Project kick-off: radio-controlled six-legged walker, construction kit

Our client, a consumer toy brand, has kits made under contract. It wants a walker that buyers from ten years up build themselves, then drive and display. Plan on 20,000 kits a year.

What it must do, all from the handset:
- Walk at 40 mm/s or more on hard floors and short carpet, indoors, and turn right round in a space 2 m wide.
- Open its head to show a cockpit, and shut it again, in under 3 s each way.
- Raise its launchers in under 3 s and fire two soft-tipped darts of up to 5 g forwards. Toy safety allows 0.08 J a dart, and a dart must be at least 57 mm long.

Limits:
- Standing straight, it fits a shelf space 500 mm long, 230 mm wide and 250 mm high, with head open and launchers up. Mass: 1.7 kg at most.
- It runs 0.28 h a charge on 7.4 V.
- A hand may block any movement without damage. A child will lift it by its middle.

It must fit the client's other kits: 8 mm hole pitch, 4.9 mm round holes, and cross-shaped axles 4.7 mm across with 1.8 mm arms. Buyers build it by hand without tools; electrical units arrive closed. The client's 2.4 GHz handset stays as it is: four two-way keys, nothing sent back from the toy.

Cost aim: $40 a kit ex works, for a shelf price near $110. The maker is a plastics moulder with a small assembly line. It has no unscrewing moulds, and can give each kit 15 minutes of factory assembly.

# The design

**What the brief asks of the legs and motors**

I design for 1.5 kg, or 14.7 N. Six legs walk as two tripods. The middle leg stands alone on its side, so it carries half the weight, 7.4 N; the other two carry about 3.7 N each. Four two-way keys mean four motors at most.

**Six legs from one motor**

1. *Cranks, not a motor at each joint.* Inside the 230 mm width, a sweeping leg could reach about 70 mm from the body wall, enough for a 30 mm stride. But it needs a sweep and a lift at each leg. Twelve servos at even $3 take $36 of the $40, and the handset can't command them. One large motor therefore turns three cross axles, each with two 8 mm cranks half a turn apart.

2. *A slot instead of a knee.* Each leg is one stiff post. A headed pin 32 mm below the crank pin runs in an upright slot. The sole is 91 mm below the crank pin, so it moves (91 − 32)/32 × 16, or about 30 mm, a step. The price is a body that bobs by about 11 mm.

3. *Walking torque.* With the post's lean, the weight acts on a lever of up to about 10.5 mm: 14.7 N × 0.0105 m = 0.15 N m, plus friction. The gearing from the motor unit is 2 × (20/12)² = 5.56. The board limits the current to 0.5 A, which leaves 0.071 × 5.56 × 0.93³ = 0.32 N m at the cranks. At full stall it would be 0.67 N m, all on one axle if one leg is blocked.

4. *Crank axles.* The post stands 20 mm outside the last bearing face. 7.4 N × 20 mm on a section modulus of about 7 mm³ gives 21 MPa, where acetal yields near 65 MPa. It reverses at every turn, so fatigue is still to be worked out. Twist is worse: a blocked leg puts 0.32 N m on a torsion constant of about 15 mm⁴, roughly 320 × 1.8/15 = 38 MPa, which is about acetal's yield in shear. The current limit must come down, or the axles must be stronger.

5. *Feet.* Two sprung toes with TPE soles meet the floor as the post leans. When the toes share the middle leg's load, each strut carries 3.7 × 16/12.7 = 4.7 N and gives about 2.3 mm of its 6 mm. On one toe alone it reaches its stop.

**Turning without losing the tripods**

6. *A body that bends.* Separate left and right drives would let the two sides drift out of step, and the tripods would be lost. Instead the body has three sections on two upright pivots. One small motor turns a shaft with two worms. An idler reverses the front one, so both ends swing to the same side by 18.5°.

7. *Radius.* From the axles' distances to the pivots, the front pair gives (96 cos 18.5° + 48)/sin 18.5° = 0.44 m and the rear pair 0.37 m. The two arcs differ, so the feet scrub. I expect 0.6 to 0.7 m on the floor.

8. *Steering torque.* With friction of 0.6 and the feet in mid-step, 90 and 66 mm from their pivots, they resist with 3.7 × 0.6 × (0.090 + 0.066) = 0.35 N m. The drive gives 0.05 × 24 × 0.3 = 0.36 N m. That leaves no margin.

9. *All motors in the middle.* A motor in the head would need a lead that flexes at every turn. I send shafts across the pivots instead: two to the head, one to the rear. Each has a 4.4 mm ball behind a 4.1 mm lip, with trunnions in slots. At full lock such a joint runs 1/cos 18.5°, about 5%, unevenly.

**A head whose face offsets its crown, and launchers that share a motor**

10. *Head.* One motor lifts the crown. Gears of 20 and 16 teeth turn two masts the other way, and links from these let the face drop, so the falling face helps the rising crown. The drive gives 0.05 × 8 × 0.3 = 0.12 N m. The armour is estimated at 170 g; all of it 50 mm out would need 0.08 N m.

11. *Lift.* Two pairs of parallel 40 mm arms keep the launchers level through 23 mm of height. A worm holds them without power.

12. *Firing.* A fifth motor has no key. So the lift runs 9.3° past its raised place, and in the last four degrees two fixed bushes press the triggers. I estimate 0.2 N m for that and 0.04 N m for the weight, of 0.36 N m. The darts clear the head only when it is shut, and one could glance off the open crown at a child. So the board drives the head shut for 3 s before each shot; unloaded, it shuts in 1.2 s. To tell a shot from a raise, the board needs the lift's switch. If a hand holds the head open, the clutch slips and the shot follows all the same, so the triggers need a lock too.

13. *Dart.* The spring has a rate of 0.435 N/mm and is pressed by 17 mm: 7.4 N, and ½ × 0.435 × 17² = 63 mJ. The hook's face is undercut by 17°, so the loaded catch holds itself. The loaded dart reaches 40 mm into the bore and 23 mm ahead of the muzzle, so it is 63 mm long.

**When a hand gets in the way**

14. *Slip clutches.* Each small motor drives through a 24-tooth ring that slips at 0.05 N m. Without it, a stalled motor would put 0.09 × 3 × 0.93 = 0.25 N m on the steering or lift worm, five times as much. The clutch also slips at the end stops, so no limit switches are needed there. Its three fingers are folded back, so it slips alike both ways.

15. *Lifting.* The head section, about 0.5 kg and 70 mm ahead of the waist, hangs on the hinge frame's nose. At the nose's hole nearest the cross bar, 4.9 N × 86 mm on 22 mm³ gives 19 MPa. ABS yields near 40 MPa. The jerk of a lift and the hole's notch have yet to be added, and the nose widened if they use up the rest.

**Pieces a moulder can repeat**

16. *Moulding throughout.* At 20,000 kits, and with grid pieces that serve other kits, every plastic piece is injection moulded.
   - Beams are ABS, 7.6 × 7.8 mm, parted at half height, with draft both ways and hollows between the holes. About 0.9 mm of wall is left beside each counterbore.
   - Frames and panels get their side holes from straight cores. Panels have a 1.8 mm skin.
   - Pins and axles are acetal. Pins are split along their axis, with core pins for the bores. A friction pin is up to 0.08 mm larger than its hole, which is tightest in the middle.
   - Worms are PA6 and also split along the axis, since there are no unscrewing moulds.
   - Most gears pair PA6 with acetal. The walking motor's 12:24 pair, the steering idler and the head's worm run on their own kind.
   - Dart tips are TPE, moulded over the shank's tang and through its two holes.

17. *Motor units.* We buy only the bare brushed can and mould two planetary stages, 4.8² = 23:1. The 23.8 mm round case takes three grid pitches and pins in by its face.

**Bought parts**
- Two sizes of DC motor
- Two-cell pack, 7.4 V and 0.55 Ah
- Plugs and sockets for the five leads; the switch's plug fits no motor's socket
- Four lid screws
- One small switch for the lift; it and the fifth plug and socket aren't in the model yet
- Four silicone bands that take up the steering's play

The receiver board and the springs are made to our own drawings.

**Leads**

Four flat leads run inside the walls to plugs on the battery box. None crosses a pivot. The lift's switch needs a fifth.

**Factory assembly**
1. Stack carriers and planets in each motor's ring, press plate and pinion onto the can, then weld case, ring, plate and cup.
2. Glue in the pack, fit the board and screw on the lid.
3. Mould the tips onto the darts.

**The buyer's build**
1. Right wall, then the frames and gear trains onto it.
2. Launchers and lift, left wall, battery box.
3. Rear section, tail, roof, chest and side armour.
4. Head, snapping its shafts into their joints, then the four bands over their ball pins.
5. Six legs, hung on cranks and guides.

For service, the tail's sides swing out to reach switch and plugs. With its axle drawn the tail comes off and frees the battery lid.

**Check against the brief**

| Target | Verdict |
|---|---|
| 500 × 230 × 250 mm | Met: about 440 × 200 mm, and under 225 mm high even while firing |
| 1.7 kg | To be weighed: estimated at 1.5 kg |
| 40 mm/s | To be tested on hard floor and short carpet: about 52 rpm × 60 mm = 52 mm/s |
| Turn in 2 m | Missed on carpet with friction above 0.36/(3.7 × 0.156) = 0.62, where the steering clutch slips. Elsewhere to be tested, on short carpet too |
| Head and launchers in 3 s | To be tested: 1.2 and 1.3 s unloaded. Missed: stopping the launchers surely short of firing |
| 0.08 J; 57 mm; 5 g | Met: 0.063 J and 63 mm. Mass to be weighed, estimated at 4 g |
| 0.28 h at 7.4 V | Met: 0.55 Ah/1.13 A = 0.49 h with all motors at their limits |
| Blocked by hand | Not shown: 0.32 and 0.36 N m bring the crank and pivot axles to about yield in twist. They or their torque must change before the test |
| Lifted by the middle | To be tested: 19 MPa at the waist |
| Grid and handset | Met: the given sizes, four motors |
| Built by hand without tools | To be tested: pins and axles push in, and the only screws are in the closed battery box |
| 15 minutes in the factory | To be tested |
| $40 | Not costed. One walking motor, bare cans, a single position switch and shared grid pieces serve it |

What I don't accept, and must change:
- Raising without firing is missed. Only about 5° of lift separates "raised" from "fire", and at 31° a second they pass in 0.16 s, so a key held too long fires. A small switch must stop the lift at its raised place, and only a fresh press may fire. I have to work out where it sits, what trips it, its lead's way past the moving launchers, and a fifth socket under the battery lid; whether the lift halts within the 5° is to be tested. Until the switch is in, the board can't tell when to shut the head for a shot either, and a dart could still glance off the open crown at a child.
- Turning on grippy carpet is missed, since the steering clutch may slip. It needs a hub of its own with stiffer fingers, set by turning trials on short carpet, and the steering gears and pivot axles must bear the higher torque at full lock or when a hand blocks them.
- Firing past a head held open is a hazard. The triggers need a mechanical lock that only the shut head frees; its way across the waist is to be worked out.
- A blocked leg twists a crank axle to about yield, and full lock or a hand does the same to a pivot axle. The crank axles need a lower current limit or a stronger material, and the pivot axles a stronger material. The lift's axle can bear up to 0.36 N m too, and must be checked with them.

Open until the maker and the client answer:
- Press fits of 0.04 to 0.08 mm need pins and holes held to 0.01 mm, closer than usual moulding. The maker must prove this on trial shots, or the fits must change.
- The kit has over 100 moulded shapes, so its cost depends on sharing their tools with other kits. The client must say which are shared before the $40 can be worked out.

The model that follows has no lift switch, trigger lock, stiffer steering clutch or cure for the axles' twist. All four hold up its release.

design.py (build123d, millimetres) builds the pieces and their assembly, and ends with product, the parts list, where each made piece names the folder of its shop programs. Part 1 of 4:

FILE: design.py
"""Six-legged radio-controlled walker, a kit of moulded beams, pins, gears and panels.

x runs toward the tail, z up; the left side is -y."""
import math
from contextlib import contextmanager
from functools import cache

from build123d import *


# ---- The pin-and-beam system: holes, pins, axles and cross sockets have that standard's sizes
# Its grips are 0.04 to 0.08 tight, so pins, axles and their holes are held to 0.01, as for the best bricks and closer than usual moulding.
PITCH = 8
THICK, THIN = 7.8, 3.8  # a beam and a thin beam, along their holes
HOLE, RECESS_DEEP = 4.9, 0.9
WIDE, RECESS = 7.6, 5.7  # a beam across, and a hole's counterbore: a wall of 0.9 lies between them
SHORT_HOLE = THICK - RECESS_DEEP + 0.1  # a hole with one counterbore, behind which the pin's lip opens
RIM, CORING_DEEP = 1.0, 0.9  # the hollows between two holes
AXLE, ARM = 4.7, 1.8  # cross axle
SOCKET, SOCKET_ARM = 4.66, 1.86  # a cross socket grips the axle's tips
SMOOTH, FRICTION = 4.7, 4.98  # shanks of the two kinds of pin
COLLAR, COLLAR_HIGH, LIP, LIP_AT, PIN_END = 5.6, 0.8, 5.56, 7.1, 7.85
PIN_BORE, PIN_FLOOR, PIN_SLIT, SLIT_DEEP = 3.0, 1.5, 1.2, 6.0
BALL, BALL_NECK, BALL_AT, BALL_CORE = 5.8, 3.2, 5, 2
BUSH, BUSH_WAIST, FLANGE = 7.2, 6.5, 1.2
STOP_HEAD, SLOT_WIDE = 1.4, COLLAR + 0.2  # a headed pin, and the slot that its long collar runs in
LEAD_IN, INSIDE_ROUND = 0.3, 0.8
DRAFT = 0.6
TAPER = math.tan(math.radians(DRAFT))
BEND = math.degrees(math.atan2(4, 3))  # the knee of a bent beam
FRAME_X, FRAME_Y = 2 * PITCH, 3 * PITCH  # from a frame's middle to its bars
REACH = 3 * PITCH  # from a pivot between two sections to the cross bars before and behind it

# ---- Gears
MODULE, PRESSURE, BACKLASH = 1, 20, 0.16  # backlash: taken off each tooth
ADDENDUM, DEDENDUM = 0.85, 1.15
SPUR_WIDE, DOUBLE_WIDE, SPOKE, PINION_HUB = 3.8, 7.0, 1.8, 5.96
BEVEL_TEETH, BEVEL_FACE = (12, 20), 0.3  # face width as a share of the cone
WORM_D, WORM_ROOT, WORM_TIP, WORM_LONG, WORM_PLAY = 8, 6.1, 9.7, 15.8, 0.1
WORM_LEAD = math.pi * MODULE
BOX_SIDE, BOX_END, BOX_TALL = (5.1, 7.7), (8.1, 11.9), 4.4  # the lift's worm box
LUG_THICK, LUG_RING, LUG_WINDOW = 3.9, (8.9, 23.5), (11.9, 21.5)  # the steering worms' brackets
CLUTCH_BORE, DETENTS, DETENT_DEEP, DETENT_FLANK = 18, 12, 0.5, 35
SPOKE_ARC, FOLD_ARC, NOSE_AT, CLUTCH_LIP = 25, (97, 108), 67.5, 1.2  # three spokes, each with a spring finger
FINGER, FINGER_ROOT, FINGER_BACK, FINGER_ROUND, FINGER_BARB = 0.8, 5.5, 8.5, 0.5, 0.8
SLIP = 0.05  # N m either way: three fingers of 3 N on greased flanks of 35 degrees
JOINT_BALL, JOINT_NECK, JOINT_ROOT, JOINT_MOUTH, TRUNNION = 4.4, 3, 3.1, 1.9, 2
JOINT_SLOT = (2.3, 2.6)  # its width, and its depth behind the joint's middle
JOINT_BORE, JOINT_LIP, JOINT_FUNNEL = 4.55, 4.1, 4.9  # across the cup's bore, its lip and the lip's lead-in
JOINT_LIP_AT = (0.55, 0.95, 1.3)  # before the joint's middle: the lip's foot, and both ends of its crest

# ---- Gear motors: z is the output's axis and the face is z = 0
CASE_D, CASE_LONG, NOSE_LONG, RING_TOP, SPIGOT = 23.8, 18, 7.0, -9, (21.8, 0.9)
SUN, PLANET, RING, FINE_MODULE, FINE_BACKLASH = 10, 14, 38, 0.5, 0.07
STAGE = 1 + RING / SUN
ORBIT = FINE_MODULE * (SUN + PLANET) / 2
CARRIER_D, CARRIER_THICK, CARRIER_PIN, PLANET_WIDE, GEAR_GAP = 16.4, 1.2, 2.4, 2.5, 0.2
STAGE_TOPS = (-8.2, -12.3)  # the faces of the output carrier and of the first carrier
RING_END = STAGE_TOPS[1] - CARRIER_THICK - PLANET_WIDE - 2 * GEAR_GAP
SEAT_D, PLATE_THICK = 21.2, 1.6
MOTOR_SHAFT, PINION_BORE, PLANET_BORE, CUP_WALL = 2, 1.92, 2.5, 1.3
PEG_D, PEG_HIGH, PEG_AT = 1.2, 0.7, 10.4  # two pegs locate the cup on the plate
LEAD_SLOT, LEAD_AT = (3.6, 1.2), 4.5
MOTORS = {  # the whole unit's length; the can's diameter, flats, length and boss
    "small": (47.8, 20.1, 15.1, 25, 6.1),
    "large": (55.8, 24.2, 18.3, 30.8, 8),
}
VOLTS, MOTOR_RPM = 7.4, 8600
STALL, STALL_AMPS = {"small": 0.09, "large": 0.15}, {"small": 0.6, "large": 1}  # N m at the output
IDLE_AMPS, WALK_AMPS = 0.05, 0.5  # the board limits the walking motor's current, so that a blocked leg twists no axle
SPUR_SHARE, WORM_SHARE = 0.93, 0.3  # of the power, what a pair of gears passes on

# ---- Armour panels: x along, y across from the tall edge, z outward; the origin is the upper base hole
SKIN, CROWN, CROWN_AT, EDGE_DROP, SKIRT = 1.8, 4.7, 2, -6, -7.5
PANEL_FOOT = -PITCH - THICK / 2
DIMPLE_AT, DIMPLE, RAIL_FIRST = 12, 8.2, 20
PANELS = {  # holes across the base, holes in the rail, the outline from the tall edge's end round to the outer edge
    "long": (3, 6, [(80, -3.9), (85, 0), (81, 6), (17, 19.9)]),
    "crown": (3, 4, [(62, -3.9), (64, -2), (63, 4), (46, 14), (17, 19.9)]),
    "medium": (3, 4, [(53, -3.9), (54, -2), (53, 5), (42, 15), (17, 19.9)]),
    "short": (3, 2, [(37, -3.9), (38, -2), (37, 4), (27, 17), (17, 19.9)]),
    "small": (3, 2, [(33, -3.9), (34, -2), (33, 4), (23, 18), (17, 19.9)]),
    "broad": (5, 8, [(86, -3.9), (88, 0), (68, 27), (17, 35.9)]),
    "flank": (5, 3, [(54, -3.9), (56, 0), (19, 35.9)]),
}
DIMPLE_IN = {"small": PITCH / 2}  # from the line of the outer base hole
BLADE_HOLES = 3
BLADES = {  # the radius of the skin, and its outline
    "blade": (14, [(-3.8, -3.9), (33, -3.9), (37, 3), (34, 10), (2, 12.4), (-3.8, 10)]),
    "fin": (18, [(-3.8, -3.9), (28, -3.9), (40, 5), (37, 11), (-23, 13), (-23, 4.2), (-3.8, 4.2)]),
}
WING, WING_THICK = [(-3.8, -2), (3.8, -2), (3.8, -3.95), (36, -3.95), (36, -5.4), (2, -12), (-3.8, -9)], 3  # under the roof's bar
DISH_D, DISH_DEEP, DISH_WALL, DISC_D, DISC_RIM = 24, 5, 1.5, 24, 2.4
HORN_HIGH, HORN_WIDE, HORN_LONG, HORN_TIP = 10.4, 7.9, 19, (3, 3.4)  # its tip's width and height

# ---- The cockpit. The seat's line runs from its toe by two sockets, in its corner and in its head rest
SEAT_LINE, SEAT_WIDE, SEAT_WALL, SEAT_HOLLOW, SEAT_BOSS = [(0, 0), (8, 0), (15, 31)], 15.8, 1.5, 5, 10
STICK_D, STICK_LONG, STICK_KNOB = 1.6, 15, 2.4

# ---- Legs: x along the body, y outward, z up the post from the sole
ANKLE_AT, GUIDE_AT, CRANK_AT, KNEE_AT, KNEE_OUT = 28, 60, 92, 100, 32
TOE_EYE, TOE_AXLES, TOE_PADS = (16, 13), [(8, 13), (8, 4.9)], [(8, 4.9), (16, 4.9)]
TOE_WIDE, PAD_D, PAD_THICK, ROLL_WAIST = 7, 8, 7.8, 5.5
GUIDE_SLOT, GUIDE_WALL, GUIDE_CORE = (-8, 10), 2, (5.1, 2)  # the slot's ends from the lower pins, and two cored holes beside it
STRUT_TOP = (PITCH, 52)
STRUT_LONG, STRUT_STROKE = math.dist(STRUT_TOP, TOE_EYE), 6
BARREL_LONG, BARREL_BORE = 21, 4.2
ROD_D, ROD_SEAT, ROD_LONG, BARB, BARB_LONG, BARB_WIDE = 4.0, 5, 28, 0.5, 2, 1.8
ROD_SLIT = (9, 1.7)
BARREL_FLOOR = STRUT_LONG - ROD_LONG - STRUT_STROKE
STRUT_SPRING = dict(wire=0.6, outer=6.6, active_coils=7, free_length=17, fitted_length=round(STRUT_LONG - BARREL_LONG - ROD_SEAT, 2))
SHIN_SLOPE, SHIN_REACH = 12, 12.4

# ---- Launcher: x runs back from the muzzle, on the bore's axis
MUZZLE_X, BORE_Z, LAUNCHER_Y = -26, 181, 24
LAUNCHER_WIDE, BARREL_D, BARREL_END, BORE_DEEP, NEST_BOSS = 15.8, 12, 46, 50, 8
RIB_FIRST, RIB_STEP, RIBS, RIB_THICK = 8, 6, 6, 1.2
TOP_HOLES, TOP_RAIL, CHEEK_TOP = [10 + k * PITCH for k in range(5)], 10, 15
SHANK_LONG, SHANK_HIGH, SHANK_THICK, TANG = 40, 7.2, 3.6, 17
NOTCH_AT, CATCH_AT, NOTCH_DEEP, UNDERCUT = -1, 5, 1.8, 17  # so undercut, the loaded catch holds by itself
TIP_D, TIP_LONG, TIP_GAP = 15, 23, 1.4  # the gap lets the dart go in far enough to latch
DART_SPRING = dict(wire=0.5, outer=5.4, active_coils=12, free_length=27, fitted_length=BORE_DEEP - SHANK_LONG)  # 7.4 N, 0.063 J
NEST_D, NEST_DEEP = 5.34, 2  # it grips the spring's last coils
TRIGGER_X, TRIGGER_Z, TRIGGER_THICK, TRIGGER_STUB, TRIGGER_RANGE = 10, 171, 2.6, 4.2, 7
TRIGGER_SPRING = dict(wire=0.25, outer=3.6, active_coils=7, free_length=10, fitted_length=6)
PAD_Z, PAD_FROM, SPRING_AT, SPRING_PEG = -6.1, 27, 7, (2.6, 1.3)  # the flat under the barrel is the trigger's stop and its spring's seat

# ---- Battery and receiver box: the origin is the middle of its underside
BOX_AT, BOX_LONG, BOX_WIDE, TUB_HIGH, LID_HIGH, BOX_WALL = (108, 0, 108.1), 63.6, 39.6, 22, 8, 1.8
BOX_EARS = [(x, s * FRAME_Y, THICK / 2) for x in (-20, 12) for s in (-1, 1)]
BOX_ROUND, BOX_STEP = 3, 1.2
PACK = (40, 25, 12)  # two pouch cells 602540
BOARD_LONG, BOARD_WIDE, BOARD_THICK, BOARD_Z = 58, 34, 1.6, 21
BOARD_SCREWS = [(x, y) for x in (-25, 25) for y in (-13, 13)]
SCREW, SCREW_LONG, SCREW_HEAD, SCREW_PILOT, BOSS_D, SCREW_SEAT = 2.2, 9.5, 4.2, 1.7, 5, 1.6
OUTLETS = [(-15 + 10 * k, -12) for k in range(4)]
OUTLET, PLUG, OUTLET_PITCH = (5.9, 4.5, 6), (4.9, 3.5, 7.5), 2  # JST PH, two poles
CHARGE_AT, CHARGE_WINDOW, SWITCH_AT, SWITCH_WINDOW, LAMP_AT = (12, 11), (11, 7), (-6, 11), (10, 5.5), (-16, 11)
PACK_PADS, PAD_PITCH = (26, 0), 4.6

# ---- The motors' flat leads, in the order of their plugs, and the elastic bands
CORE, ARCH, BAND = 1.1, 4.7, 1.2  # a lead is two cores side by side, and arches over the lid's edge into its plug
LEAD_ROUTES = {
    "lift": [(84.5, -2, 154.5), (90, -8, 149.5)],
    "canopy": [(104.5, -2.5, 102), (105, -9, 103.5), (99, -15, 102), (92, -18.5, 97.5), (87, -25, 96.5), (86.5, -30.5, 101), (87, -31, 109),
               (92, -27.5, 118), (102, -24, 121), (108.5, -22, 127), (106.5, -21.4, 134)],
    "steering": [(-41, 16, 63.5), (-41, 18, 69.5), (-34, 22, 72), (-16, 23, 72), (16, 23.5, 72), (48, 23, 72), (61, 16, 72), (66, 0, 72), (68, -13, 73),
                 (75, -19, 81), (85, -23, 91), (89.5, -30.5, 98), (91, -31.5, 107), (98, -28.5, 115), (109, -24.5, 120), (113, -21.7, 128)],
    "walking": [(58, -11, 70), (63, -19, 72), (72, -23.5, 76), (83, -25, 86), (90.5, -28.5, 93), (93.5, -31.5, 101), (98, -31.5, 109), (110, -29, 116),
                (120, -24, 121), (123, -21.5, 129)],
}

# ---- Where the axes lie, as x and z; heights are the grid's, which lies RISE above the floor
WAIST_X, REAR_X = -80, 96  # the upright pivots between the three sections
FLOOR_Z, MAIN_Z, CRANK_Z, ARMOUR_Z = 64, 80, 96, 112
CRANK_PHASE, GUIDE_AHEAD = 9, PITCH  # each guide's slot lies ahead of its crank axle
STATIONS = {  # crank axle's x, post's y, whether the left crank is up, hip panel, its slope, its rail holes for the dish and for a spacer
    "front": (-128, 56, 1, "short", 50, (1,)),
    "middle": (16, 64, -1, "medium", 47, (1, 3)),
    "rear": (136, 64, 1, "medium", 54, (2,)),
}
STEER_Y, STEER_Z, STEER_RANGE = 16, 40, 18.5
WALK_Y, FRONT_BAY, REAR_BAY = -8, -32, 40  # the walking motor's line, and the two frames that the low motors hang from
CLUTCH_Z, CANOPY_AT, MAST_AT, JAW_AT, SEAT_AT = 128, (-136, 136), (-120, 128), (-176, 64), (-168, 72)
CANOPY_RANGE = [-1.8, 36]
CANOPY_SLOPE, CROWN_SLOPE, EAR_SLOPE, FACE_SPLAY = 180 - BEND, 31, 47, 22
BROW_KICK = 5  # the upper blade stands off the link by this angle, and laps the lower one
BROW_LINE = [(6.5, 12), (0, 2), (2 * PITCH * math.cos(math.radians(BROW_KICK)), 2 - 2 * PITCH * math.sin(math.radians(BROW_KICK))),
             (24, 3), (64, 3), (80, 19), (80, 35)]  # from the mast's lever to the jaw; the slot is in the last arm but one
MAST_ARM, JAW_ARM = 4 * PITCH, 4 * PITCH
LIFT_AT, STAY_AT, LIFT_ARM, LIFT_RANGE = (0, 128), (32, 120), 5 * PITCH, [-39.7, 9.3]
LIFT_POST, CRADLE_HIGH = 3 * PITCH, BORE_Z + TOP_RAIL - LIFT_AT[1] - 4 * PITCH
LIFT_STOPS = [(64, 120), (0, 144)]  # under the stay; ahead of the arm and of the trigger's sleeve
ROOF_AT, ROOF_RISE, ROOF_BAR, ROOF_SLOPE, ROOF_RANGE = (72, 152), 29.5, 21, 8.1, [-20, 12.3]
TAIL_AT, TAIL_SLOPE, TAIL_YAW = (80, 168), 10, 10
SHOULDER_AT, SHOULDER_SLOPE = (0, 160), 5
CHEST_AT, FLANK_AT, DISC_AT, RUMP_AT = (-48, 128), (32, 96), (56, 160), (164, 128)
FLANK_LEAN = 14

LOW, HIGH = (Align.CENTER, Align.CENTER, Align.MIN), (Align.CENTER, Align.CENTER, Align.MAX)
ALONG_X, ALONG_Y = Rot(0, 90, 0), Rot(-90, 0, 0)  # each lays a feature's z along that axis
X, Y, Z = Vector(1, 0, 0), Vector(0, 1, 0), Vector(0, 0, 1)


# ======== Features that many pieces share

def cross(across, arm):
    with BuildSketch() as section:
        Rectangle(across + 1, arm)
        Rectangle(arm, across + 1)
        Circle(across / 2, mode=Mode.INTERSECT)
    return section.sketch


@cache
def socket(long):
    """The room of a cross socket, about the origin."""
    with BuildPart() as room:
        extrude(cross(SOCKET, SOCKET_ARM), long / 2, both=True)
    return room.part


@cache
def drafted_socket(half=THICK / 2):
    """The same, made by both halves of a mould: it is tightest in the middle."""
    with BuildPart() as room:
        extrude(cross(SOCKET - 0.04, SOCKET_ARM - 0.04), half, both=True, taper=-DRAFT)
    return room.part


def coring(paths, spots, rim, deep):
    """The hollows between a beam's holes, on its upper face."""
    with BuildPart() as room:
        with BuildSketch(Plane.XY.offset(THICK / 2)):
            add(outline_of(paths, WIDE - 2 * rim))
            with Locations(spots):
                Circle(WIDE / 2, mode=Mode.SUBTRACT)
        extrude(amount=-deep, taper=2 * DRAFT)
    return room.part


@cache
def bore(d=HOLE):
    """The room of a round hole, drafted from its middle, with both counterbores."""
    shoulder = THICK / 2 - RECESS_DEEP
    half = [(d / 2 + TAPER * shoulder, shoulder), (RECESS / 2, shoulder), (RECESS / 2 + TAPER * RECESS_DEEP, THICK / 2), (0, THICK / 2)]
    with BuildPart() as room:
        with BuildSketch(Plane.XZ):
            Polygon(*[(r, -z) for r, z in reversed(half)], (d / 2, 0), *half, align=None)
        revolve(axis=Axis.Z)
    return room.part


@cache
def side_bore():
    """The room of a hole that a side core makes from +z: its only counterbore is on that side."""
    with BuildPart() as room:
        Cylinder(HOLE / 2, THICK)
        with Locations((0, 0, THICK / 2)):
            Cylinder(RECESS / 2, 2 * RECESS_DEEP)
    return room.part


def outline_of(paths, wide):
    with BuildSketch() as outline:
        for path in paths:
            for a, b in zip(path, path[1:]):
                SlotCenterPoint(((a[0] + b[0]) / 2, (a[1] + b[1]) / 2), b, wide)
    return outline.sketch


def blended(outline):
    """An outline with its inside corners rounded."""
    with BuildSketch() as blend:
        add(outline)
        offset(amount=INSIDE_ROUND)
        offset(amount=-INSIDE_ROUND)
    return blend.sketch


def holes_along(paths):
    spots = []
    for path in paths:
        for a, b in zip(path, path[1:]):
            count = round(math.dist(a, b) / PITCH)
            spots += [(a[0] + (b[0] - a[0]) * k / count, a[1] + (b[1] - a[1]) * k / count) for k in range(count + 1)]
    return [p for k, p in enumerate(spots) if all(math.dist(p, q) > 1 for q in spots[:k])]


# ======== Beams

def straight(holes):
    return [[(0, 0), ((holes - 1) * PITCH, 0)]]


def bent(first, second, angle):
    knee, reach = (first - 1) * PITCH, (second - 1) * PITCH
    return [[(0, 0), (knee, 0), (knee + reach * math.cos(math.radians(angle)), reach * math.sin(math.radians(angle)))]]


def tee(stem, arm=1):
    return [[(-arm * PITCH, 0), (arm * PITCH, 0)], [(0, 0), (0, stem * PITCH)]]


def fork(holes, angle):
    reach = (holes - 1) * PITCH
    return [[(0, 0), (reach, 0)], [(0, 0), (reach * math.cos(math.radians(angle)), reach * math.sin(math.radians(angle)))]]


BEAMS = {  # the line of its holes, and which of them are cross sockets
    **{f"beam {n}": (straight(n), ()) for n in (2, 3, 5, 6, 7, 8, 9, 10, 11, 13, 15)},
    "crank": (straight(2), (0,)),
    "lever 5": (straight(5), (0, 4)),
    "lever 6": (straight(6), (0,)),
    "fork lever": (fork(4, 90 - CROWN_SLOPE - CANOPY_SLOPE), (0,)),
    "post": (straight(11), (0, 9)),
    "step beam": ([[*bent(3, 2, 90)[0], (3 * PITCH, PITCH)]], (0,)),
    "hook beam": (bent(5, 2, 90), ()),
    "angle beam": (bent(5, 3, 90), ()),
    "waist beam": (bent(6, 3, 90), (7,)),
    "jaw beam": (bent(5, 4, 90), (0, 6)),
    "yoke": ([[(0, 3 * PITCH), (0, 0), (2 * PITCH, 0), (2 * PITCH, 2 * PITCH)]], ()),
    "cradle beam": ([[(0, CRADLE_HIGH), (3 * PITCH, CRADLE_HIGH), (4 * PITCH, 3 * PITCH), (4 * PITCH, 0)], [(3 * PITCH, 0), (5 * PITCH, 0)]], (0, 2)),
    "bent beam": (bent(6, 3, BEND), ()),
    "short bent beam": (bent(3, 3, BEND), ()),
    "long bent beam": ([BROW_LINE], ()),
    "tee beam": (tee(2), ()),
    "keyed tee": (tee(2), (4,)),
    "tongue": (tee(3), ()),
    "keyed tongue": (tee(3), (5,)),
    "wide tee": (tee(3, 3), ()),
    "neck tee": (tee(4), ()),
    "long tee": (tee(5), ()),
    "tall tee": (tee(7), ()),
}
SLOTTED = {"long bent beam": (10, 11)}  # the two holes that a slot joins


def long_hole(a, b):
    """The room of a slot from a to b, with both counterbores."""
    with BuildPart() as room:
        extrude(outline_of([[a, b]], HOLE + 0.04), THICK / 2, both=True, taper=-DRAFT)
        recess = extrude(Pos(0, 0, THICK / 2 - RECESS_DEEP) * outline_of([[a, b]], RECESS + 0.04), RECESS_DEEP, taper=-DRAFT)
        mirror(recess, Plane.XY)
    return room.part


@cache
def make_beam(shape):
    paths, keyed = BEAMS[shape]
    spots, slotted = holes_along(paths), SLOTTED.get(shape, ())
    with BuildPart() as beam:
        extrude(blended(outline_of(paths, WIDE)), THICK / 2, both=True, taper=DRAFT)
        hollows = add(coring(paths, spots, RIM, CORING_DEEP), mode=Mode.SUBTRACT)
        mirror(hollows, Plane.XY, mode=Mode.SUBTRACT)
        with Locations([p for k, p in enumerate(spots) if k not in keyed + slotted]):
            add(bore(), mode=Mode.SUBTRACT)
        for k in keyed:
            with Locations(spots[k]):
                add(drafted_socket(), mode=Mode.SUBTRACT)
        if slotted:
            add(long_hole(*[spots[k] for k in slotted]), mode=Mode.SUBTRACT)
    return beam.part


@cache
def make_link(thick):
    """Two rolls, each with a cross socket."""
    with BuildPart() as link:
        with BuildSketch(mode=Mode.PRIVATE) as rolls:
            with Locations((0, 0), (PITCH, 0)):
                Circle(WIDE / 2)
            Rectangle(PITCH, ROLL_WAIST, align=(Align.MIN, Align.CENTER))
        extrude(blended(rolls.sketch), thick / 2, both=True, taper=DRAFT)
        with Locations((0, 0), (PITCH, 0)):
            add(drafted_socket(), mode=Mode.SUBTRACT)
    return link.part


GUIDE_HOLES = [(s * PITCH, k * PITCH, 0) for s in (-1, 1) for k in (0, 1)]


@cache
def make_leg_guide():
    """A leg's headed pin runs in its slot, along y"""
    slot = [[(0, end) for end in GUIDE_SLOT]]
    with BuildPart() as guide:
        with BuildSketch():
            add(outline_of(slot, SLOT_WIDE + 2 * GUIDE_WALL))
            with Locations((0, PITCH / 2)):
                RectangleRounded(2 * PITCH + WIDE, PITCH + WIDE, WIDE / 2)
            add(outline_of(slot, SLOT_WIDE), mode=Mode.SUBTRACT)
        extrude(amount=THICK / 2, both=True, taper=DRAFT)
        with Locations(GUIDE_HOLES):
            add(bore(), mode=Mode.SUBTRACT)
        with BuildSketch():
            with Locations([(s * GUIDE_CORE[0], PITCH / 2) for s in (-1, 1)]):
                Circle(GUIDE_CORE[1] / 2)
        extrude(amount=THICK / 2, both=True, taper=-DRAFT, mode=Mode.SUBTRACT)
    return guide.part


BRACKET_LINES = [[(x, -PITCH), (x, PITCH)] for x in (0, -REACH)] + [[(-REACH, 0), (0, 0)]]
LUG_AT = WORM_LONG / 2 + 0.2  # the faces that the worm thrusts on


@cache
def make_worm_bracket():
    """It stands over a steering wheel's axle, the origin. Two lugs hang from its ring and bear the worm"""
    with BuildPart() as bracket:
        with BuildSketch():
            for half, (near, far), mode in ((LUG_AT + LUG_THICK, LUG_RING, Mode.ADD), (LUG_AT, LUG_WINDOW, Mode.SUBTRACT)):
                with Locations((0, near)):
                    Rectangle(2 * half, far - near, align=(Align.CENTER, Align.MIN), mode=mode)
            add(outline_of(BRACKET_LINES, WIDE))
        extrude(amount=THICK / 2, both=True, taper=DRAFT)
        with BuildSketch():
            with Locations([(s * (LUG_AT + LUG_THICK / 2), STEER_Y) for s in (-1, 1)]):
                Rectangle(LUG_THICK, WIDE)
        extrude(amount=-PITCH - WIDE / 2, taper=DRAFT)
        with Locations(holes_along(BRACKET_LINES)):
            add(bore(), mode=Mode.SUBTRACT)
        with Locations(Pos(0, STEER_Y, -PITCH) * ALONG_X):
            Cylinder(HOLE / 2, 4 * PITCH, mode=Mode.SUBTRACT)
    return bracket.part


HINGE_LINES = [[(0, 0), (REACH, 0)], [(REACH, -FRAME_Y), (REACH, FRAME_Y)]]
HINGE_POSTS = [(k * PITCH, s * FRAME_Y) for k in (1, 4) for s in (-1, 1)]
HINGE_HOLES = ([(*p, 0) for p in holes_along(HINGE_LINES) + HINGE_POSTS], {(0, s, 0): [(k * PITCH, s * FRAME_Y, 0) for k in (2, 5)] for s in (-1, 1)})


@cache
def make_hinge_frame():
    """Two side bars, a cross bar and a nose. The nose's end, the origin, is the pivot of the next section."""
    upright, sides = HINGE_HOLES
    with BuildPart() as frame:
        with BuildSketch():
            with Locations((PITCH, FRAME_Y + THICK / 2)):
                Rectangle(4 * PITCH + WIDE / 2, SHORT_HOLE, align=(Align.MIN, Align.MAX))
            with Locations((REACH, FRAME_Y)):
                Rectangle(PITCH, WIDE - 0.4, align=(Align.MIN, Align.CENTER))
            mirror(about=Plane.XZ)
            add(outline_of(HINGE_LINES, WIDE))
            with Locations(HINGE_POSTS[:2]):
                Circle(THICK / 2)
            with Locations(HINGE_POSTS[2:]):
                Circle(WIDE / 2 - 0.2)
        extrude(amount=THICK / 2, both=True, taper=DRAFT)
        with Locations(upright):
            add(bore(), mode=Mode.SUBTRACT)
        with Locations([Plane(p, z_dir=way).location for way, spots in sides.items() for p in spots]):
            add(side_bore(), mode=Mode.SUBTRACT)
    return frame.part


def frame_holes(deck):
    """The upright holes, and the side holes by the way that their cores draw. A deck frame has more upright ones."""
    upright = [(i * FRAME_X, j * y, 0) for i in (-1, 1) for j in (-1, 1) for y in ((PITCH, FRAME_Y) if deck else (FRAME_Y,))]
    sides = {(s, 0, 0): [(s * FRAME_X, k * PITCH, 0) for k in range(-2, 3, 2 if deck else 1)] for s in (-1, 1)}
    return upright, sides | {(0, s, 0): [(k * PITCH, s * FRAME_Y, 0) for k in range(-1, 2)] for s in (-1, 1)}


@cache
def make_frame(deck=False):
    inside, (upright, sides) = SHORT_HOLE - THICK / 2, frame_holes(deck)
    with BuildPart() as frame:
        with BuildSketch():
            RectangleRounded(2 * FRAME_X + THICK, 2 * FRAME_Y + THICK, WIDE / 2)
            RectangleRounded(2 * (FRAME_X - inside), 2 * (FRAME_Y - inside), 0.5, mode=Mode.SUBTRACT)
            if deck:
                with GridLocations(2 * FRAME_X, 2 * PITCH, 2, 2):
                    Circle(WIDE / 2)
        extrude(amount=THICK / 2, both=True, taper=DRAFT)
        with Locations(upright):
            add(bore(), mode=Mode.SUBTRACT)
        with Locations([Plane(p, z_dir=way).location for way, spots in sides.items() for p in spots]):
            add(side_bore(), mode=Mode.SUBTRACT)
    return frame.part


# ======== Pins, axles and bushes

def pin_side(shank, layers):
    """A pin's outline from its collar to one end, as radius and height. The lip has a ramp each way: it holds some 35 N, and a hand can draw it."""
    more = (layers - 1) * PITCH
    return [(COLLAR / 2, COLLAR_HIGH), (shank / 2, COLLAR_HIGH), (shank / 2, LIP_AT + more), (LIP / 2, LIP_AT + more + 0.3),
            (AXLE / 2 - 0.05, PIN_END + more), (PIN_BORE / 2, PIN_END + more)]


@cache
def pin_slit(shank=FRICTION):
    """The slit in a pin's +z end. The lips are trimmed beside it, so that they pass a hole when its halves close."""
    with BuildPart() as room:
        with BuildSketch(Plane.XY.offset(LIP_AT)):
            Circle(LIP)
            SlotOverall(LIP + 0.1, shank - 0.1, mode=Mode.SUBTRACT)
        extrude(amount=PITCH - LIP_AT)
        with Locations((0, 0, PITCH)):
            Box(PIN_SLIT, PITCH, SLIT_DEEP, align=HIGH)
    return room.part


@cache
def make_pin(shank=FRICTION, layers=1):
    with BuildPart() as pin:
        with BuildSketch(Plane.XZ):
            Polygon(*[(r, -z) for r, z in reversed(pin_side(shank, 1))], *pin_side(shank, layers), align=None)
        revolve(axis=Axis.Z)
        with Locations(Rot(180, 0, 0), Pos(0, 0, (layers - 1) * PITCH)):
            add(pin_slit(shank), mode=Mode.SUBTRACT)
        if shank == SMOOTH:  # it turns in its holes, so its gate lies on a flat of the collar
            with Locations((shank / 2 - 0.05, 0, 0)):
                Box(1, COLLAR, 2 * COLLAR_HIGH + 0.1, align=(Align.MIN, Align.CENTER, Align.CENTER), mode=Mode.SUBTRACT)
    return pin.part


@cache
def make_axle(layers):
    half = layers * PITCH / 2 - 0.1
    with BuildPart() as axle:
        Cylinder(AXLE / 2, 2 * half)
        chamfer(axle.edges().filter_by(GeomType.CIRCLE), LEAD_IN)
        extrude(cross(AXLE + 1, ARM), half, both=True, mode=Mode.INTERSECT)
    return axle.part


@cache
def make_axle_pin(layers=1):
    """A friction pin toward +z, a cross axle toward -z."""
    with BuildPart() as pin:
        with Locations((0, 0, -layers * PITCH / 2)):
            add(make_axle(layers))
        with BuildSketch(Plane.XZ):
            Polygon((0, -0.1), (AXLE / 2 - LEAD_IN, -0.1), (COLLAR / 2, 0.2), *pin_side(FRICTION, 1), (PIN_BORE / 2, PIN_FLOOR), (0, PIN_FLOOR), align=None)
        revolve(axis=Axis.Z)
        add(pin_slit(), mode=Mode.SUBTRACT)
    return pin.part


@cache
def make_ball_pin():
    """A friction pin toward +z, a ball on a neck toward -z."""
    with BuildPart() as pin:
        with BuildSketch(Plane.XZ):
            Polygon((0, -BALL_AT), (BALL_NECK / 2, -BALL_AT), (BALL_NECK / 2, -0.6), (COLLAR / 2, -0.6), *pin_side(FRICTION, 1),
                    (PIN_BORE / 2, PIN_FLOOR), (0, PIN_FLOOR), align=None)
            with Locations((0, -BALL_AT)):
                with BuildSketch(mode=Mode.PRIVATE) as half:
                    Circle(BALL / 2)
                    Rectangle(BALL, BALL, align=(Align.MIN, Align.CENTER), mode=Mode.INTERSECT)
                add(half.sketch)
        revolve(axis=Axis.Z)
        add(pin_slit(), mode=Mode.SUBTRACT)
        with Locations((0, 0, -BALL_AT - BALL / 2)):
            Cylinder(BALL_CORE / 2, BALL - PIN_FLOOR, align=LOW, mode=Mode.SUBTRACT)
    return pin.part


@cache
def make_stop_pin():
    """A friction pin toward +z; toward -z its collar is a layer long, and ends in a head."""
    under, top = -PITCH - 0.1, -PITCH - 0.1 - STOP_HEAD
    with BuildPart() as pin:
        with BuildSketch(Plane.XZ):
            Polygon((PIN_BORE / 2, top), (WIDE / 2, top), (WIDE / 2, under), (COLLAR / 2, under), *pin_side(FRICTION, 1), align=None)
        revolve(axis=Axis.Z)
        add(pin_slit(), mode=Mode.SUBTRACT)
    return pin.part


@cache
def make_spacer():
    with BuildPart() as spacer:
        with BuildSketch():
            Circle(WIDE / 2)
        extrude(amount=THICK / 2, both=True, taper=DRAFT)
        add(bore(), mode=Mode.SUBTRACT)
    return spacer.part


@cache
def make_bush(long=THICK):
    with BuildPart() as bush:
        Cylinder(BUSH_WAIST / 2, long)
        with Locations((0, 0, (long - FLANGE) / 2), (0, 0, (FLANGE - long) / 2)):
            Cylinder(BUSH / 2, FLANGE)
        add(socket(long), mode=Mode.SUBTRACT)
    return bush.part


# ======== Connectors

@cache
def make_joiner(layers=2):
    long = layers * PITCH - 0.2
    with BuildPart() as joiner:
        Cylinder(WIDE / 2, long)
        chamfer(joiner.edges().filter_by(GeomType.CIRCLE), LEAD_IN)
        add(socket(long), mode=Mode.SUBTRACT)
    return joiner.part


@cache
def make_eye(hole=HOLE, sockets=1, keyed_at=None):
    """An eye about z with a cross socket along x, or one each way. With hole = SOCKET it grips an axle at any angle;
    with keyed_at it is keyed to it at that angle."""
    ways = [Rot(0, 0, 180 * k) for k in range(sockets)]
    with BuildPart() as eye:
        with BuildSketch():
            Circle(WIDE / 2)
        extrude(amount=THICK / 2, both=True, taper=DRAFT)
        with Locations([way * ALONG_X for way in ways]):
            Cylinder(BUSH / 2, 1.5 * PITCH - 0.1, align=LOW)
        chamfer(eye.edges().filter_by(GeomType.CIRCLE).filter_by(lambda e: abs(e.arc_center.X) > PITCH), 0.6)
        add(bore(hole) if keyed_at is None else drafted_socket().rotate(Axis.Z, -keyed_at), mode=Mode.SUBTRACT)
        with Locations([way * Pos(PITCH) * ALONG_X for way in ways]):
            add(socket(PITCH), mode=Mode.SUBTRACT)
    return eye.part


@cache
def make_cross_block():
    """A round hole along z, and a pitch further on a cross socket along y."""
    with BuildPart() as block:
        with BuildSketch():
            Circle(WIDE / 2)
            Rectangle(PITCH + WIDE / 2, WIDE, align=(Align.MIN, Align.CENTER))
        extrude(amount=THICK / 2, both=True, taper=DRAFT)
        with BuildSketch(Plane.XZ):
            SlotCenterPoint((0, 0), (PITCH - 0.2, 0), THICK)
        extrude(amount=PITCH, both=True, mode=Mode.INTERSECT)
        add(bore(), mode=Mode.SUBTRACT)
        with Locations(Pos(PITCH) * ALONG_Y):
            add(socket(THICK), mode=Mode.SUBTRACT)
    return block.part


def joint_hub():
    """The end of a ball joint's half that sits on an axle, along z."""
    with BuildPart() as hub:
        with Locations((0, 0, JOINT_ROOT)):
            Cylinder(WIDE / 2, 1.5 * PITCH - 0.1 - JOINT_ROOT, align=LOW)
        with Locations((0, 0, PITCH)):
            add(socket(PITCH), mode=Mode.SUBTRACT)
    return hub.part


@cache
def make_joint_cup():
    """The slotted half of the joint that takes a shaft across a pivot. The joint's middle is the origin.
    The ball snaps in behind the lips of its two jaws."""
    foot, crest, lead_in = JOINT_LIP_AT
    with BuildPart() as cup:
        add(joint_hub())
        with Locations((0, 0, -JOINT_MOUTH)):
            Cylinder(WIDE / 2, JOINT_ROOT + JOINT_MOUTH, align=LOW)
            Box(PITCH, JOINT_SLOT[0], JOINT_MOUTH + JOINT_SLOT[1], align=LOW, mode=Mode.SUBTRACT)
        with BuildSketch(Plane.XZ):
            Polygon((0, -JOINT_MOUTH), (JOINT_FUNNEL / 2, -JOINT_MOUTH), (JOINT_LIP / 2, -lead_in), (JOINT_LIP / 2, -crest),
                    (JOINT_BORE / 2, -foot), (JOINT_BORE / 2, JOINT_ROOT), (0, JOINT_ROOT), align=None)
        revolve(axis=Axis.Z, mode=Mode.SUBTRACT)
    return cup.part


@cache
def make_joint_ball(pinion=False):
    """Its two trunnions slide in the cup's slots. As a pinion it has 8 teeth on its hub"""
    with BuildPart() as ball:
        if pinion:
            with Locations((0, 0, PITCH)):
                add(make_spur_gear(8))
            with Locations((0, 0, JOINT_ROOT)):
                Cylinder(PINION_HUB / 2, PITCH - THICK / 2 - JOINT_ROOT, align=LOW)
        else:
            add(joint_hub())
        Cylinder(JOINT_NECK / 2, JOINT_ROOT, align=LOW)
        Sphere(JOINT_BALL / 2, rotation=(0, 0, 90))
        with Locations(ALONG_X):
            Cylinder(TRUNNION / 2, WIDE - 0.2)
        with Locations((0, 0, PITCH)):
            add(socket(PITCH), mode=Mode.SUBTRACT)
    return ball.part


# ======== Gears. Each has a tooth on +x, in line with an arm of its socket.

def flank(teeth, module, backlash, tip, root):
    """Radius and half the tooth's angle at the foot, middle and tip of an involute flank."""
    pitch, slope = module * teeth / 2, math.radians(PRESSURE)
    base = pitch * math.cos(slope)
    involute = lambda r: math.tan(a := math.acos(min(base / r, 1))) - a
    half = (math.pi * module / 2 - backlash) / (2 * pitch) + involute(pitch)
    foot = max(base, pitch - root)
    return [(r, half - involute(r)) for r in (foot, (foot + pitch + tip) / 2, pitch + tip)]


def toothed(teeth, side, root):
    """A wheel's outline from one flank, given as radius and half angle."""
    polar = lambda r, a: (r * math.cos(a), r * math.sin(a))
    step = 2 * math.pi / teeth
    with BuildSketch() as wheel:
        with BuildLine():
            for k in range(teeth):
                rising, falling = [polar(r, k * step - a) for r, a in side], [polar(r, k * step + a) for r, a in reversed(side)]
                before, after, following = (polar(root, a) for a in (k * step - side[0][1], k * step + side[0][1], (k + 1) * step - side[0][1]))
                if side[0][0] - root > 0.01:
                    Line(before, rising[0])
                    Line(falling[-1], after)
                ThreePointArc(*rising)
                Line(rising[-1], falling[0])
                ThreePointArc(*falling)
                Line(after, following)
        make_face()
    return wheel.sketch


@cache
def spur_outline(teeth, module=MODULE, backlash=BACKLASH, tip=ADDENDUM, root=DEDENDUM):
    return toothed(teeth, flank(teeth, module, backlash, tip * module, root * module), module * (teeth / 2 - root))


@cache
def make_spur_gear(teeth):
    with BuildPart() as gear:
        extrude(spur_outline(teeth, root=1 if teeth < 12 else DEDENDUM), SPUR_WIDE / 2, both=True)
        Cylinder((PINION_HUB if teeth < 12 else BUSH) / 2, THICK)
        if teeth >= 24:
            with PolarLocations(6.5, 4, 45):
                Cylinder(HOLE / 2, THICK, mode=Mode.SUBTRACT)
        add(socket(THICK), mode=Mode.SUBTRACT)
    return gear.part


def detent(less=0):
    """A notch of the clutch's ring on +x, or the nose that lies in it."""
    tip, foot = CLUTCH_BORE / 2 + DETENT_DEEP - less, FINGER_BACK - 0.2
    half = (tip - foot) / math.tan(math.radians(DETENT_FLANK))
    with BuildSketch() as wedge:
        Polygon((foot, -half), (tip, 0), (foot, half), align=None)
    return wedge.sketch


def sector(inner, outer, low, high, start, end):
    with BuildPart() as piece:
        with BuildSketch(Plane.XZ.rotated((0, 0, start))):
            Polygon((inner, low), (outer, low), (outer, high), (inner, high), align=None)
        revolve(axis=Axis.Z, revolution_arc=end - start)
    return piece.part


@cache
def make_clutch_ring():
    with BuildPart() as ring:
        with BuildSketch():
            add(spur_outline(24))
            Circle(CLUTCH_BORE / 2, mode=Mode.SUBTRACT)
            with PolarLocations(0, DETENTS, NOSE_AT):
                add(detent(), mode=Mode.SUBTRACT)
        extrude(amount=SPUR_WIDE / 2, both=True)
    return ring.part


CLUTCH_FACE, SPOKE_END, BARB_END, LIP_END = SPUR_WIDE / 2 + 0.1, CLUTCH_BORE / 2 - 0.1, CLUTCH_BORE / 2 + FINGER_BARB, CLUTCH_BORE / 2 + CLUTCH_LIP
LIP_ARC = (NOSE_AT - 12, NOSE_AT + 5)


@cache
def make_clutch_hub():
    """The ring runs on the spokes, between their lips and those of the fingers, over which it is snapped.
    Each finger is folded back on itself, so that its nose gives way alike in both senses."""
    face, lip = CLUTCH_FACE, CLUTCH_FACE + CLUTCH_LIP
    with BuildPart() as arm:
        add(sector(BUSH / 2 - 0.3, SPOKE_END, -face, face, 0, SPOKE_ARC))
        add(sector(FINGER_ROOT, FINGER_ROOT + FINGER, -face, face, SPOKE_ARC - 1, FOLD_ARC[1]))
        add(sector(FINGER_ROOT, FINGER_BACK, -face, face, *FOLD_ARC))
        add(sector(FINGER_BACK - FINGER, FINGER_BACK, -face, face, LIP_ARC[0], FOLD_ARC[1]))
        fillet([edge for edge in arm.edges().filter_by(Axis.Z) if edge.is_interior], FINGER_ROUND)
        add(sector(SPOKE_END - 2, LIP_END, -lip, -face, 0, SPOKE_ARC))
        with BuildSketch(Plane.XZ.rotated((0, 0, LIP_ARC[0]))):
            Polygon((FINGER_BACK - FINGER, face), (BARB_END, face), (BARB_END, face + LEAD_IN), (SPOKE_END, lip), (FINGER_BACK - FINGER, lip), align=None)
        revolve(axis=Axis.Z, revolution_arc=LIP_ARC[1] - LIP_ARC[0])
        extrude(detent(0.12).rotate(Axis.Z, NOSE_AT), face, both=True)
    with BuildPart() as hub:
        Cylinder(BUSH / 2, THICK)
        with PolarLocations(0, 3):
            add(arm.part)
        add(socket(THICK), mode=Mode.SUBTRACT)
    return hub.part


@cache
def make_double_gear(teeth, edge=1.6):
    """A wide wheel whose teeth are bevelled at both faces. The large one is open, with four spokes."""
    tip, rim, web = MODULE * teeth / 2 + 1, MODULE * teeth / 2 - 2.6, 1
    with BuildPart() as gear:
        with BuildSketch(Plane.XZ):
            half = [(tip, DOUBLE_WIDE / 2 - edge), (tip - edge, DOUBLE_WIDE / 2)]
            half += [(rim, DOUBLE_WIDE / 2), (rim - 0.1, web), (BUSH / 2 + 0.1, web)] if teeth > 12 else [(BUSH / 2, DOUBLE_WIDE / 2)]
            half += [(BUSH / 2, THICK / 2), (0, THICK / 2)]
            Polygon(*[(r, -z) for r, z in reversed(half)], *half, align=None)
        revolve(axis=Axis.Z)
        extrude(spur_outline(teeth), THICK, both=True, mode=Mode.INTERSECT)
        if teeth > 12:
            with BuildSketch():
                Circle(rim - 0.3)
                Circle(BUSH / 2 + 0.3, mode=Mode.SUBTRACT)
                with PolarLocations(0, 2, 0, 180):
                    Rectangle(2 * tip, SPOKE, mode=Mode.SUBTRACT)
            extrude(amount=THICK, both=True, mode=Mode.SUBTRACT)
        add(socket(THICK), mode=Mode.SUBTRACT)
    return gear.part


def bevel_back(teeth):
    """From the apex to the disc behind the teeth."""
    mate = sum(BEVEL_TEETH) - teeth
    return MODULE * mate / 2 + DEDENDUM * teeth / math.hypot(teeth, mate)


@cache
def make_bevel_gear(teeth):
    """The cone's apex is the origin; the wheel lies below it, and its hub bears on the frame's bar or, with 20 teeth, on a bush."""
    mate = sum(BEVEL_TEETH) - teeth
    cone, radius, depth = math.atan2(teeth, mate), MODULE * teeth / 2, MODULE * mate / 2
    virtual = radius / math.cos(cone)

    def on_back_plane(r):
        out, down = r * math.cos(cone), depth - (r - virtual) * math.sin(cone)
        return out * depth / down

    side = [(on_back_plane(r), a / math.cos(cone)) for r, a in flank(2 * virtual / MODULE, MODULE, BACKLASH, ADDENDUM, DEDENDUM)]
    outline = toothed(teeth, side, on_back_plane(virtual - DEDENDUM))
    back, front, end = bevel_back(teeth), depth * (1 - BEVEL_FACE), 1.5 * PITCH + (0.7 if teeth == 12 else 0.9)
    with BuildPart() as gear:
        for down in (back, front):
            with BuildSketch(Plane.XY.offset(-down)):
                add(outline.scale(down / depth, about=(0, 0, 0)))
        loft(ruled=True)
        Cylinder(radius + ADDENDUM * math.cos(cone), 2 * end, mode=Mode.INTERSECT)
        with Locations((0, 0, -back)):
            Cylinder(radius + ADDENDUM * math.cos(cone), 1, align=HIGH)
            Cylinder(BUSH / 2, end - back, align=HIGH)
        add(socket(2 * end), mode=Mode.SUBTRACT)
    return gear.part

@cache
def make_worm():
    """One right-handed start; the middle of a groove faces +x at z = 0."""
    lead, slope = WORM_LEAD, math.tan(math.radians(PRESSURE))
    half = lambda r: lead / 4 + WORM_PLAY / 2 + (r - WORM_D / 2) * slope
    low, high = WORM_ROOT / 2, WORM_TIP / 2 + 0.1
    with BuildPart() as groove:
        with BuildSketch(Plane.XZ):
            Polygon((low, -half(low)), (high, -half(high)), (high, half(high)), (low, half(low)), align=None)
        sweep(path=Helix(lead, lead, WORM_D / 2, mode=Mode.PRIVATE), is_frenet=True)
    with BuildPart() as worm:
        Cylinder(WORM_TIP / 2, WORM_LONG, rotation=(0, 0, 45))
        chamfer(worm.edges().filter_by(GeomType.CIRCLE), (WORM_TIP - WORM_ROOT) / 2 - 0.2)
        for turn in range(-3, 3):
            with Locations((0, 0, turn * lead)):
                add(groove.part, mode=Mode.SUBTRACT)
        add(socket(WORM_LONG), mode=Mode.SUBTRACT)
    return worm.part


@cache
def make_worm_box():
    """It stands on the wheel's axle, the origin, and takes the worm's thrust."""
    worm = Plane.XY.offset(2 * PITCH)
    with BuildPart() as box:
        for deep in (BOX_TALL, -2 * PITCH - BOX_TALL):
            with BuildSketch(worm):
                Rectangle(2 * BOX_END[1], 2 * BOX_SIDE[1])
                Rectangle(2 * BOX_END[0], 2 * BOX_SIDE[0], mode=Mode.SUBTRACT)
            extrude(amount=deep, taper=DRAFT)
        with BuildSketch(Plane.XZ):  # below the worm only two tapering legs are left
            for s in (-1, 1):
                Polygon((s * BOX_END[0], 2 * PITCH - BOX_TALL), (s * BOX_TALL, -BOX_TALL), (s * 3 * PITCH, -BOX_TALL), (s * 3 * PITCH, 2 * PITCH - BOX_TALL), align=None)
        extrude(amount=PITCH, both=True, mode=Mode.SUBTRACT)
        with Locations(ALONG_Y, worm.location * ALONG_X):
            Cylinder(HOLE / 2, 5 * PITCH, mode=Mode.SUBTRACT)
    return box.part


# ======== Armour

def panel_arc(size):
    """Radius of a panel's outer face, and the height of its centre."""
    across, drop = PANELS[size][2][-1][1] - CROWN_AT, CROWN - EDGE_DROP
    radius = (across ** 2 + drop ** 2) / (2 * drop)
    return radius, CROWN - radius


def panel_drum(size, less=0):
    radius, centre = panel_arc(size)
    return Pos(-PITCH, CROWN_AT, centre) * Rot(0, 90, 0) * Solid.make_cylinder(radius - less, 14 * PITCH)


def panel_prism(size):
    corners = PANELS[size][2]
    with BuildPart() as prism:
        with BuildSketch(Plane.XY.offset(PANEL_FOOT)):
            Polygon((0.1, -THICK / 2), *corners, (0.1, corners[-1][1]), align=None)
        extrude(amount=CROWN - PANEL_FOOT + 1, taper=DRAFT)
    return prism.part


def panel_holes(size):
    """The middles of the base holes (along x), the rail holes (along y) and the dimple's hole (along z)."""
    across, rail, _ = PANELS[size]
    return ([(PITCH / 2, 0, 0)] + [(PITCH / 2, k * PITCH, -PITCH) for k in range(across)],
            [(RAIL_FIRST + k * PITCH, 0, 0) for k in range(rail)], (DIMPLE_AT, (across - 1) * PITCH - DIMPLE_IN.get(size, 0), -PITCH))


def dimple_room(size):
    with BuildPart() as room:
        with Locations(panel_holes(size)[2]):
            Cone(HOLE / 2, HOLE / 2 + TAPER * SHORT_HOLE, 2 * (SHORT_HOLE - THICK / 2))
            with Locations((0, 0, SHORT_HOLE - THICK / 2)):
                Cone(DIMPLE / 2 - 0.9, DIMPLE / 2, 1, align=LOW)
            with Locations((0, 0, SHORT_HOLE - THICK / 2 + 1)):
                Cone(DIMPLE / 2, DIMPLE / 2 + 0.3, 2 * PITCH, align=LOW)
    return room.part


def panel_window(size, start=0):
    """The pocket in the base between the holes and the skin, from x = start."""
    radius, centre = panel_arc(size)
    with BuildPart() as window:
        with BuildSketch(Plane.YZ.offset(start)):
            with Locations((CROWN_AT, centre)):
                Circle(radius - SKIN)
            with Locations((WIDE / 2, WIDE / 2 - PITCH - 0.2)):
                Rectangle(5 * PITCH, 2 * PITCH, align=Align.MIN, mode=Mode.INTERSECT)
        extrude(amount=SHORT_HOLE - 1.5 - start)
    return window.part


@cache
def make_panel(size, left=False):
    base, rail, dimple = panel_holes(size)
    rail_ends, inner = (RAIL_FIRST - WIDE / 2, rail[-1][0] + WIDE / 2), SHORT_HOLE - THICK / 2
    with BuildPart() as hollow:
        with BuildSketch(Plane.XY.offset(PANEL_FOOT)):
            with Locations((SHORT_HOLE + 0.1, -PITCH)):
                Rectangle(12 * PITCH, 7 * PITCH, align=Align.MIN)
        extrude(amount=3 * PITCH, taper=DRAFT)
        add(panel_drum(size, SKIN), mode=Mode.INTERSECT)
        with Locations((SHORT_HOLE + 0.2, -PITCH, SKIRT)):
            Box(12 * PITCH, 7 * PITCH, PITCH, align=(Align.MIN, Align.MIN, Align.MAX))
        with BuildSketch(Plane.XY.offset(-WIDE / 2)):  # the rail under the tall edge
            with Locations((rail_ends[0], -2 * PITCH)):
                Rectangle(rail_ends[1] - rail_ends[0], 2 * PITCH + inner - 0.1, align=Align.MIN)
        extrude(amount=2 * PITCH, taper=-DRAFT, mode=Mode.SUBTRACT)
        with Locations(Pos(dimple) * Pos(0, 0, inner - 1.2)):  # the cup round the dimple
            Cone(WIDE / 2, DIMPLE / 2 + 1.2, 1.6, align=LOW, mode=Mode.SUBTRACT)
        with Locations(Pos(dimple) * Pos(0, 0, inner + 0.4)):
            Cone(DIMPLE / 2 + 1.2, DIMPLE / 2 + 1.6, 2 * PITCH, align=LOW, mode=Mode.SUBTRACT)
    with BuildPart() as panel:
        add(panel_prism(size))
        add(panel_drum(size), mode=Mode.INTERSECT)
        add(hollow.part, mode=Mode.SUBTRACT)
        with Locations(Pos(dimple) * Pos(0, 0, -THICK / 2)):
            Cone(WIDE / 2 - 0.1, WIDE / 2, SHORT_HOLE, align=LOW)
            Cylinder(RECESS / 2, RECESS_DEEP, align=LOW, mode=Mode.SUBTRACT)
        add(dimple_room(size), mode=Mode.SUBTRACT)
        add(panel_window(size), mode=Mode.SUBTRACT)
        with Locations(Pos(0, *base[-1][1:]) * ALONG_X):
            Cylinder(HOLE / 2, SHORT_HOLE - 1.5, align=LOW, mode=Mode.SUBTRACT)
        with Locations([Plane(p, z_dir=(-1, 0, 0)).location for p in base[:-1]] + [Plane(p, z_dir=(0, -1, 0)).location for p in rail]):
            add(side_bore(), mode=Mode.SUBTRACT)
        if left:
            mirror(about=Plane.XZ, mode=Mode.REPLACE)
    return panel.part


def blade_drum(size, less=0):
    radius = BLADES[size][0]
    return Pos(-4 * PITCH, CROWN_AT, CROWN - radius) * Rot(0, 90, 0) * Solid.make_cylinder(radius - less, 10 * PITCH)


def blade_prism(size):
    with BuildPart() as prism:
        with BuildSketch(Plane.XY.offset(-WIDE / 2)):
            Polygon(*BLADES[size][1], align=None)
        extrude(amount=WIDE / 2 + CROWN + 1, taper=DRAFT)
    return prism.part


@cache
def make_blade(size, left=False):
    """The narrowest panels: a skin on a rail of three holes, the first of them at the origin."""
    with BuildPart() as hollow:
        add(blade_drum(size, SKIN))
        with BuildSketch(Plane.XY.offset(-WIDE / 2)):
            with Locations((-PITCH, -PITCH)):
                Rectangle(BLADE_HOLES * PITCH + WIDE / 2, PITCH + SHORT_HOLE - THICK / 2 - 0.1, align=Align.MIN)
        extrude(amount=2 * PITCH, taper=-DRAFT, mode=Mode.SUBTRACT)
    with BuildPart() as blade:
        add(blade_prism(size))
        add(blade_drum(size), mode=Mode.INTERSECT)
        add(hollow.part, mode=Mode.SUBTRACT)
        with Locations([Plane((k * PITCH, 0, 0), z_dir=-Y).location for k in range(BLADE_HOLES)]):
            add(side_bore(), mode=Mode.SUBTRACT)
        if left:
            mirror(about=Plane.XZ, mode=Mode.REPLACE)
    return blade.part


@cache
def make_wing():
    """A tapering plate that hangs from a hub, whose socket lies along x."""
    with BuildPart() as wing:
        with BuildSketch():
            Polygon(*reversed(WING), align=None)
        extrude(amount=WING_THICK / 2, both=True, taper=DRAFT)
        with Locations(ALONG_X):
            Cylinder(WIDE / 2, THICK)
            add(socket(THICK), mode=Mode.SUBTRACT)
    return wing.part


@cache
def make_horn():
    """A tooth that stands on z = 0: a hub with a cross socket, then a pin hole, then the tip."""
    tip_wide, tip_high = HORN_TIP
    with BuildPart() as horn:
        with BuildSketch():
            SlotCenterPoint((PITCH / 2, 0), (PITCH, 0), HORN_WIDE)
            Polygon((PITCH + 1, 0.2 - HORN_WIDE / 2), (HORN_LONG, -tip_wide / 2), (HORN_LONG, tip_wide / 2), (PITCH + 1, HORN_WIDE / 2 - 0.2), align=None)
        extrude(amount=HORN_HIGH, taper=DRAFT)
        with BuildSketch(Plane.XZ):
            with BuildLine():
                Polyline((WIDE / 2, HORN_HIGH), (HORN_LONG + 1, HORN_HIGH + 1), (HORN_LONG + 1, tip_high))
                RadiusArc((HORN_LONG + 1, tip_high), (WIDE / 2, HORN_HIGH), -1.5 * HORN_LONG)
            make_face()
        extrude(amount=WIDE, both=True, mode=Mode.SUBTRACT)
        with Locations((0, 0, HORN_HIGH / 2)):
            add(drafted_socket(HORN_HIGH / 2), mode=Mode.SUBTRACT)
        with Locations((PITCH, 0, THICK / 2)):
            add(bore(), mode=Mode.SUBTRACT)
        with Locations((PITCH, 0, THICK - 0.1)):
            Cone(RECESS / 2 + 0.02, RECESS / 2 + 0.06, HORN_HIGH - THICK + 1, align=LOW, mode=Mode.SUBTRACT)
    return horn.part


@cache
def make_dish():
    """The hub stands about the origin, the rim toward -z."""
    top, hub, rim = THICK / 2 - 1, WIDE / 2, DISH_D / 2
    with BuildPart() as dish:
        with BuildSketch(Plane.XZ):
            with BuildLine():
                Polyline((hub + 0.1, top - DISH_WALL), (hub, -THICK / 2), (0, -THICK / 2), (0, THICK / 2), (hub, THICK / 2), (hub + 0.1, top))
                RadiusArc((hub + 0.1, top), (rim, top - DISH_DEEP + 0.8), DISH_D * 0.7)
                Polyline((rim, top - DISH_DEEP + 0.8), (rim, top - DISH_DEEP), (rim - 1.6, top - DISH_DEEP))
                RadiusArc((rim - 1.6, top - DISH_DEEP), (hub + 0.1, top - DISH_WALL), DISH_WALL - DISH_D * 0.7)
            make_face()
        revolve(axis=Axis.Z)
        add(bore(), mode=Mode.SUBTRACT)
    return dish.part


@cache
def make_disc():
    top, hub, rim = THICK / 2, BUSH / 2, DISC_D / 2
    with BuildPart() as disc:
        with BuildSketch(Plane.XZ):
            Polygon((0, -top), (hub, -top), (hub + 0.1, top - SKIN), (rim - DISH_WALL, top - SKIN), (rim - DISH_WALL, top - DISC_RIM),
                    (rim, top - DISC_RIM), (rim, top - 0.8), (rim - 0.8, top), (0, top), align=None)
        revolve(axis=Axis.Z)
        add(drafted_socket(), mode=Mode.SUBTRACT)
    return disc.part


# ======== Cockpit

def seat_outline():
    with BuildSketch() as outline:
        add(outline_of([SEAT_LINE], WIDE))
        fillet(outline.vertices().sort_by_distance((SEAT_LINE[1][0] - WIDE / 2, WIDE / 2, 0))[0], SEAT_HOLLOW)
    return outline.sketch


@cache
def make_seat():
    """A smooth pan and back, hollow from both sides. z lies across it."""
    ends = SEAT_LINE[1:]
    with BuildPart() as seat:
        extrude(seat_outline(), SEAT_WIDE / 2, both=True, taper=DRAFT)
        with BuildSketch(Plane.XY.offset(SEAT_WIDE / 2)) as hollow:
            add(seat_outline())
            offset(amount=-SEAT_WALL)
            with Locations(ends):
                Circle(SEAT_BOSS / 2, mode=Mode.SUBTRACT)
            fillet([v for v in hollow.vertices() if min(math.dist((v.X, v.Y), p) for p in ends) < SEAT_BOSS / 2 + 0.01], 1)
        extrude(amount=SEAT_WALL - SEAT_WIDE / 2, taper=DRAFT, mode=Mode.SUBTRACT)
        floor = seat.faces().filter_by(Plane.XY).filter_by_position(Axis.Z, 0, SEAT_WIDE / 4)
        fillet(floor.edges(), SEAT_WALL / 2)
        split(bisect_by=Plane.XY)
        mirror(about=Plane.XY)
        with Locations(ends):
            add(drafted_socket(SEAT_WIDE / 2), mode=Mode.SUBTRACT)
    return seat.part


@cache
def make_joystick():
    """Its foot, below z = 0, is pressed into a ball pin's bore."""
    with BuildPart() as stick:
        Cylinder(BALL_CORE / 2 + 0.03, BALL / 2 + 1, align=HIGH)
        chamfer(stick.edges().group_by(Axis.Z)[0], LEAD_IN)
        Cylinder(STICK_D / 2, STICK_LONG, align=LOW)
        with Locations((0, 0, STICK_LONG)):
            Sphere(STICK_KNOB / 2)
    return stick.part


# ======== Feet

@cache
def make_toe_plate():
    """The pivot is the origin; x runs away from the post and y up. Round the pivot it is halved, and laps the other toe's plate."""
    sockets = [(x, z - ANKLE_AT) for x, z in TOE_AXLES]
    with BuildPart() as plate:
        extrude(outline_of([[(0, 0), *sockets]], TOE_WIDE), THIN / 2, both=True)
        with Locations((0, 0, -0.05)):
            Cylinder(PITCH + 0.2, THIN, align=LOW, mode=Mode.SUBTRACT)
        Cylinder(HOLE / 2, THIN, mode=Mode.SUBTRACT)
        with Locations(sockets):
            add(socket(THIN), mode=Mode.SUBTRACT)
    return plate.part


@cache
def make_pad():
    with BuildPart() as pad:
        with BuildSketch():
            with Locations((0, 0), (PITCH, 0)):
                Circle(PAD_D / 2 - 0.01)
            Rectangle(PITCH, ROLL_WAIST, align=(Align.MIN, Align.CENTER))
        extrude(amount=PAD_THICK / 2, both=True)
        with Locations((0, 0), (PITCH, 0)):
            add(socket(PAD_THICK), mode=Mode.SUBTRACT)
    return pad.part


def strut_eye():
    with BuildPart() as eye:
        with BuildSketch():
            Circle(WIDE / 2)
        extrude(amount=THICK / 2, both=True, taper=DRAFT)
    return eye.part
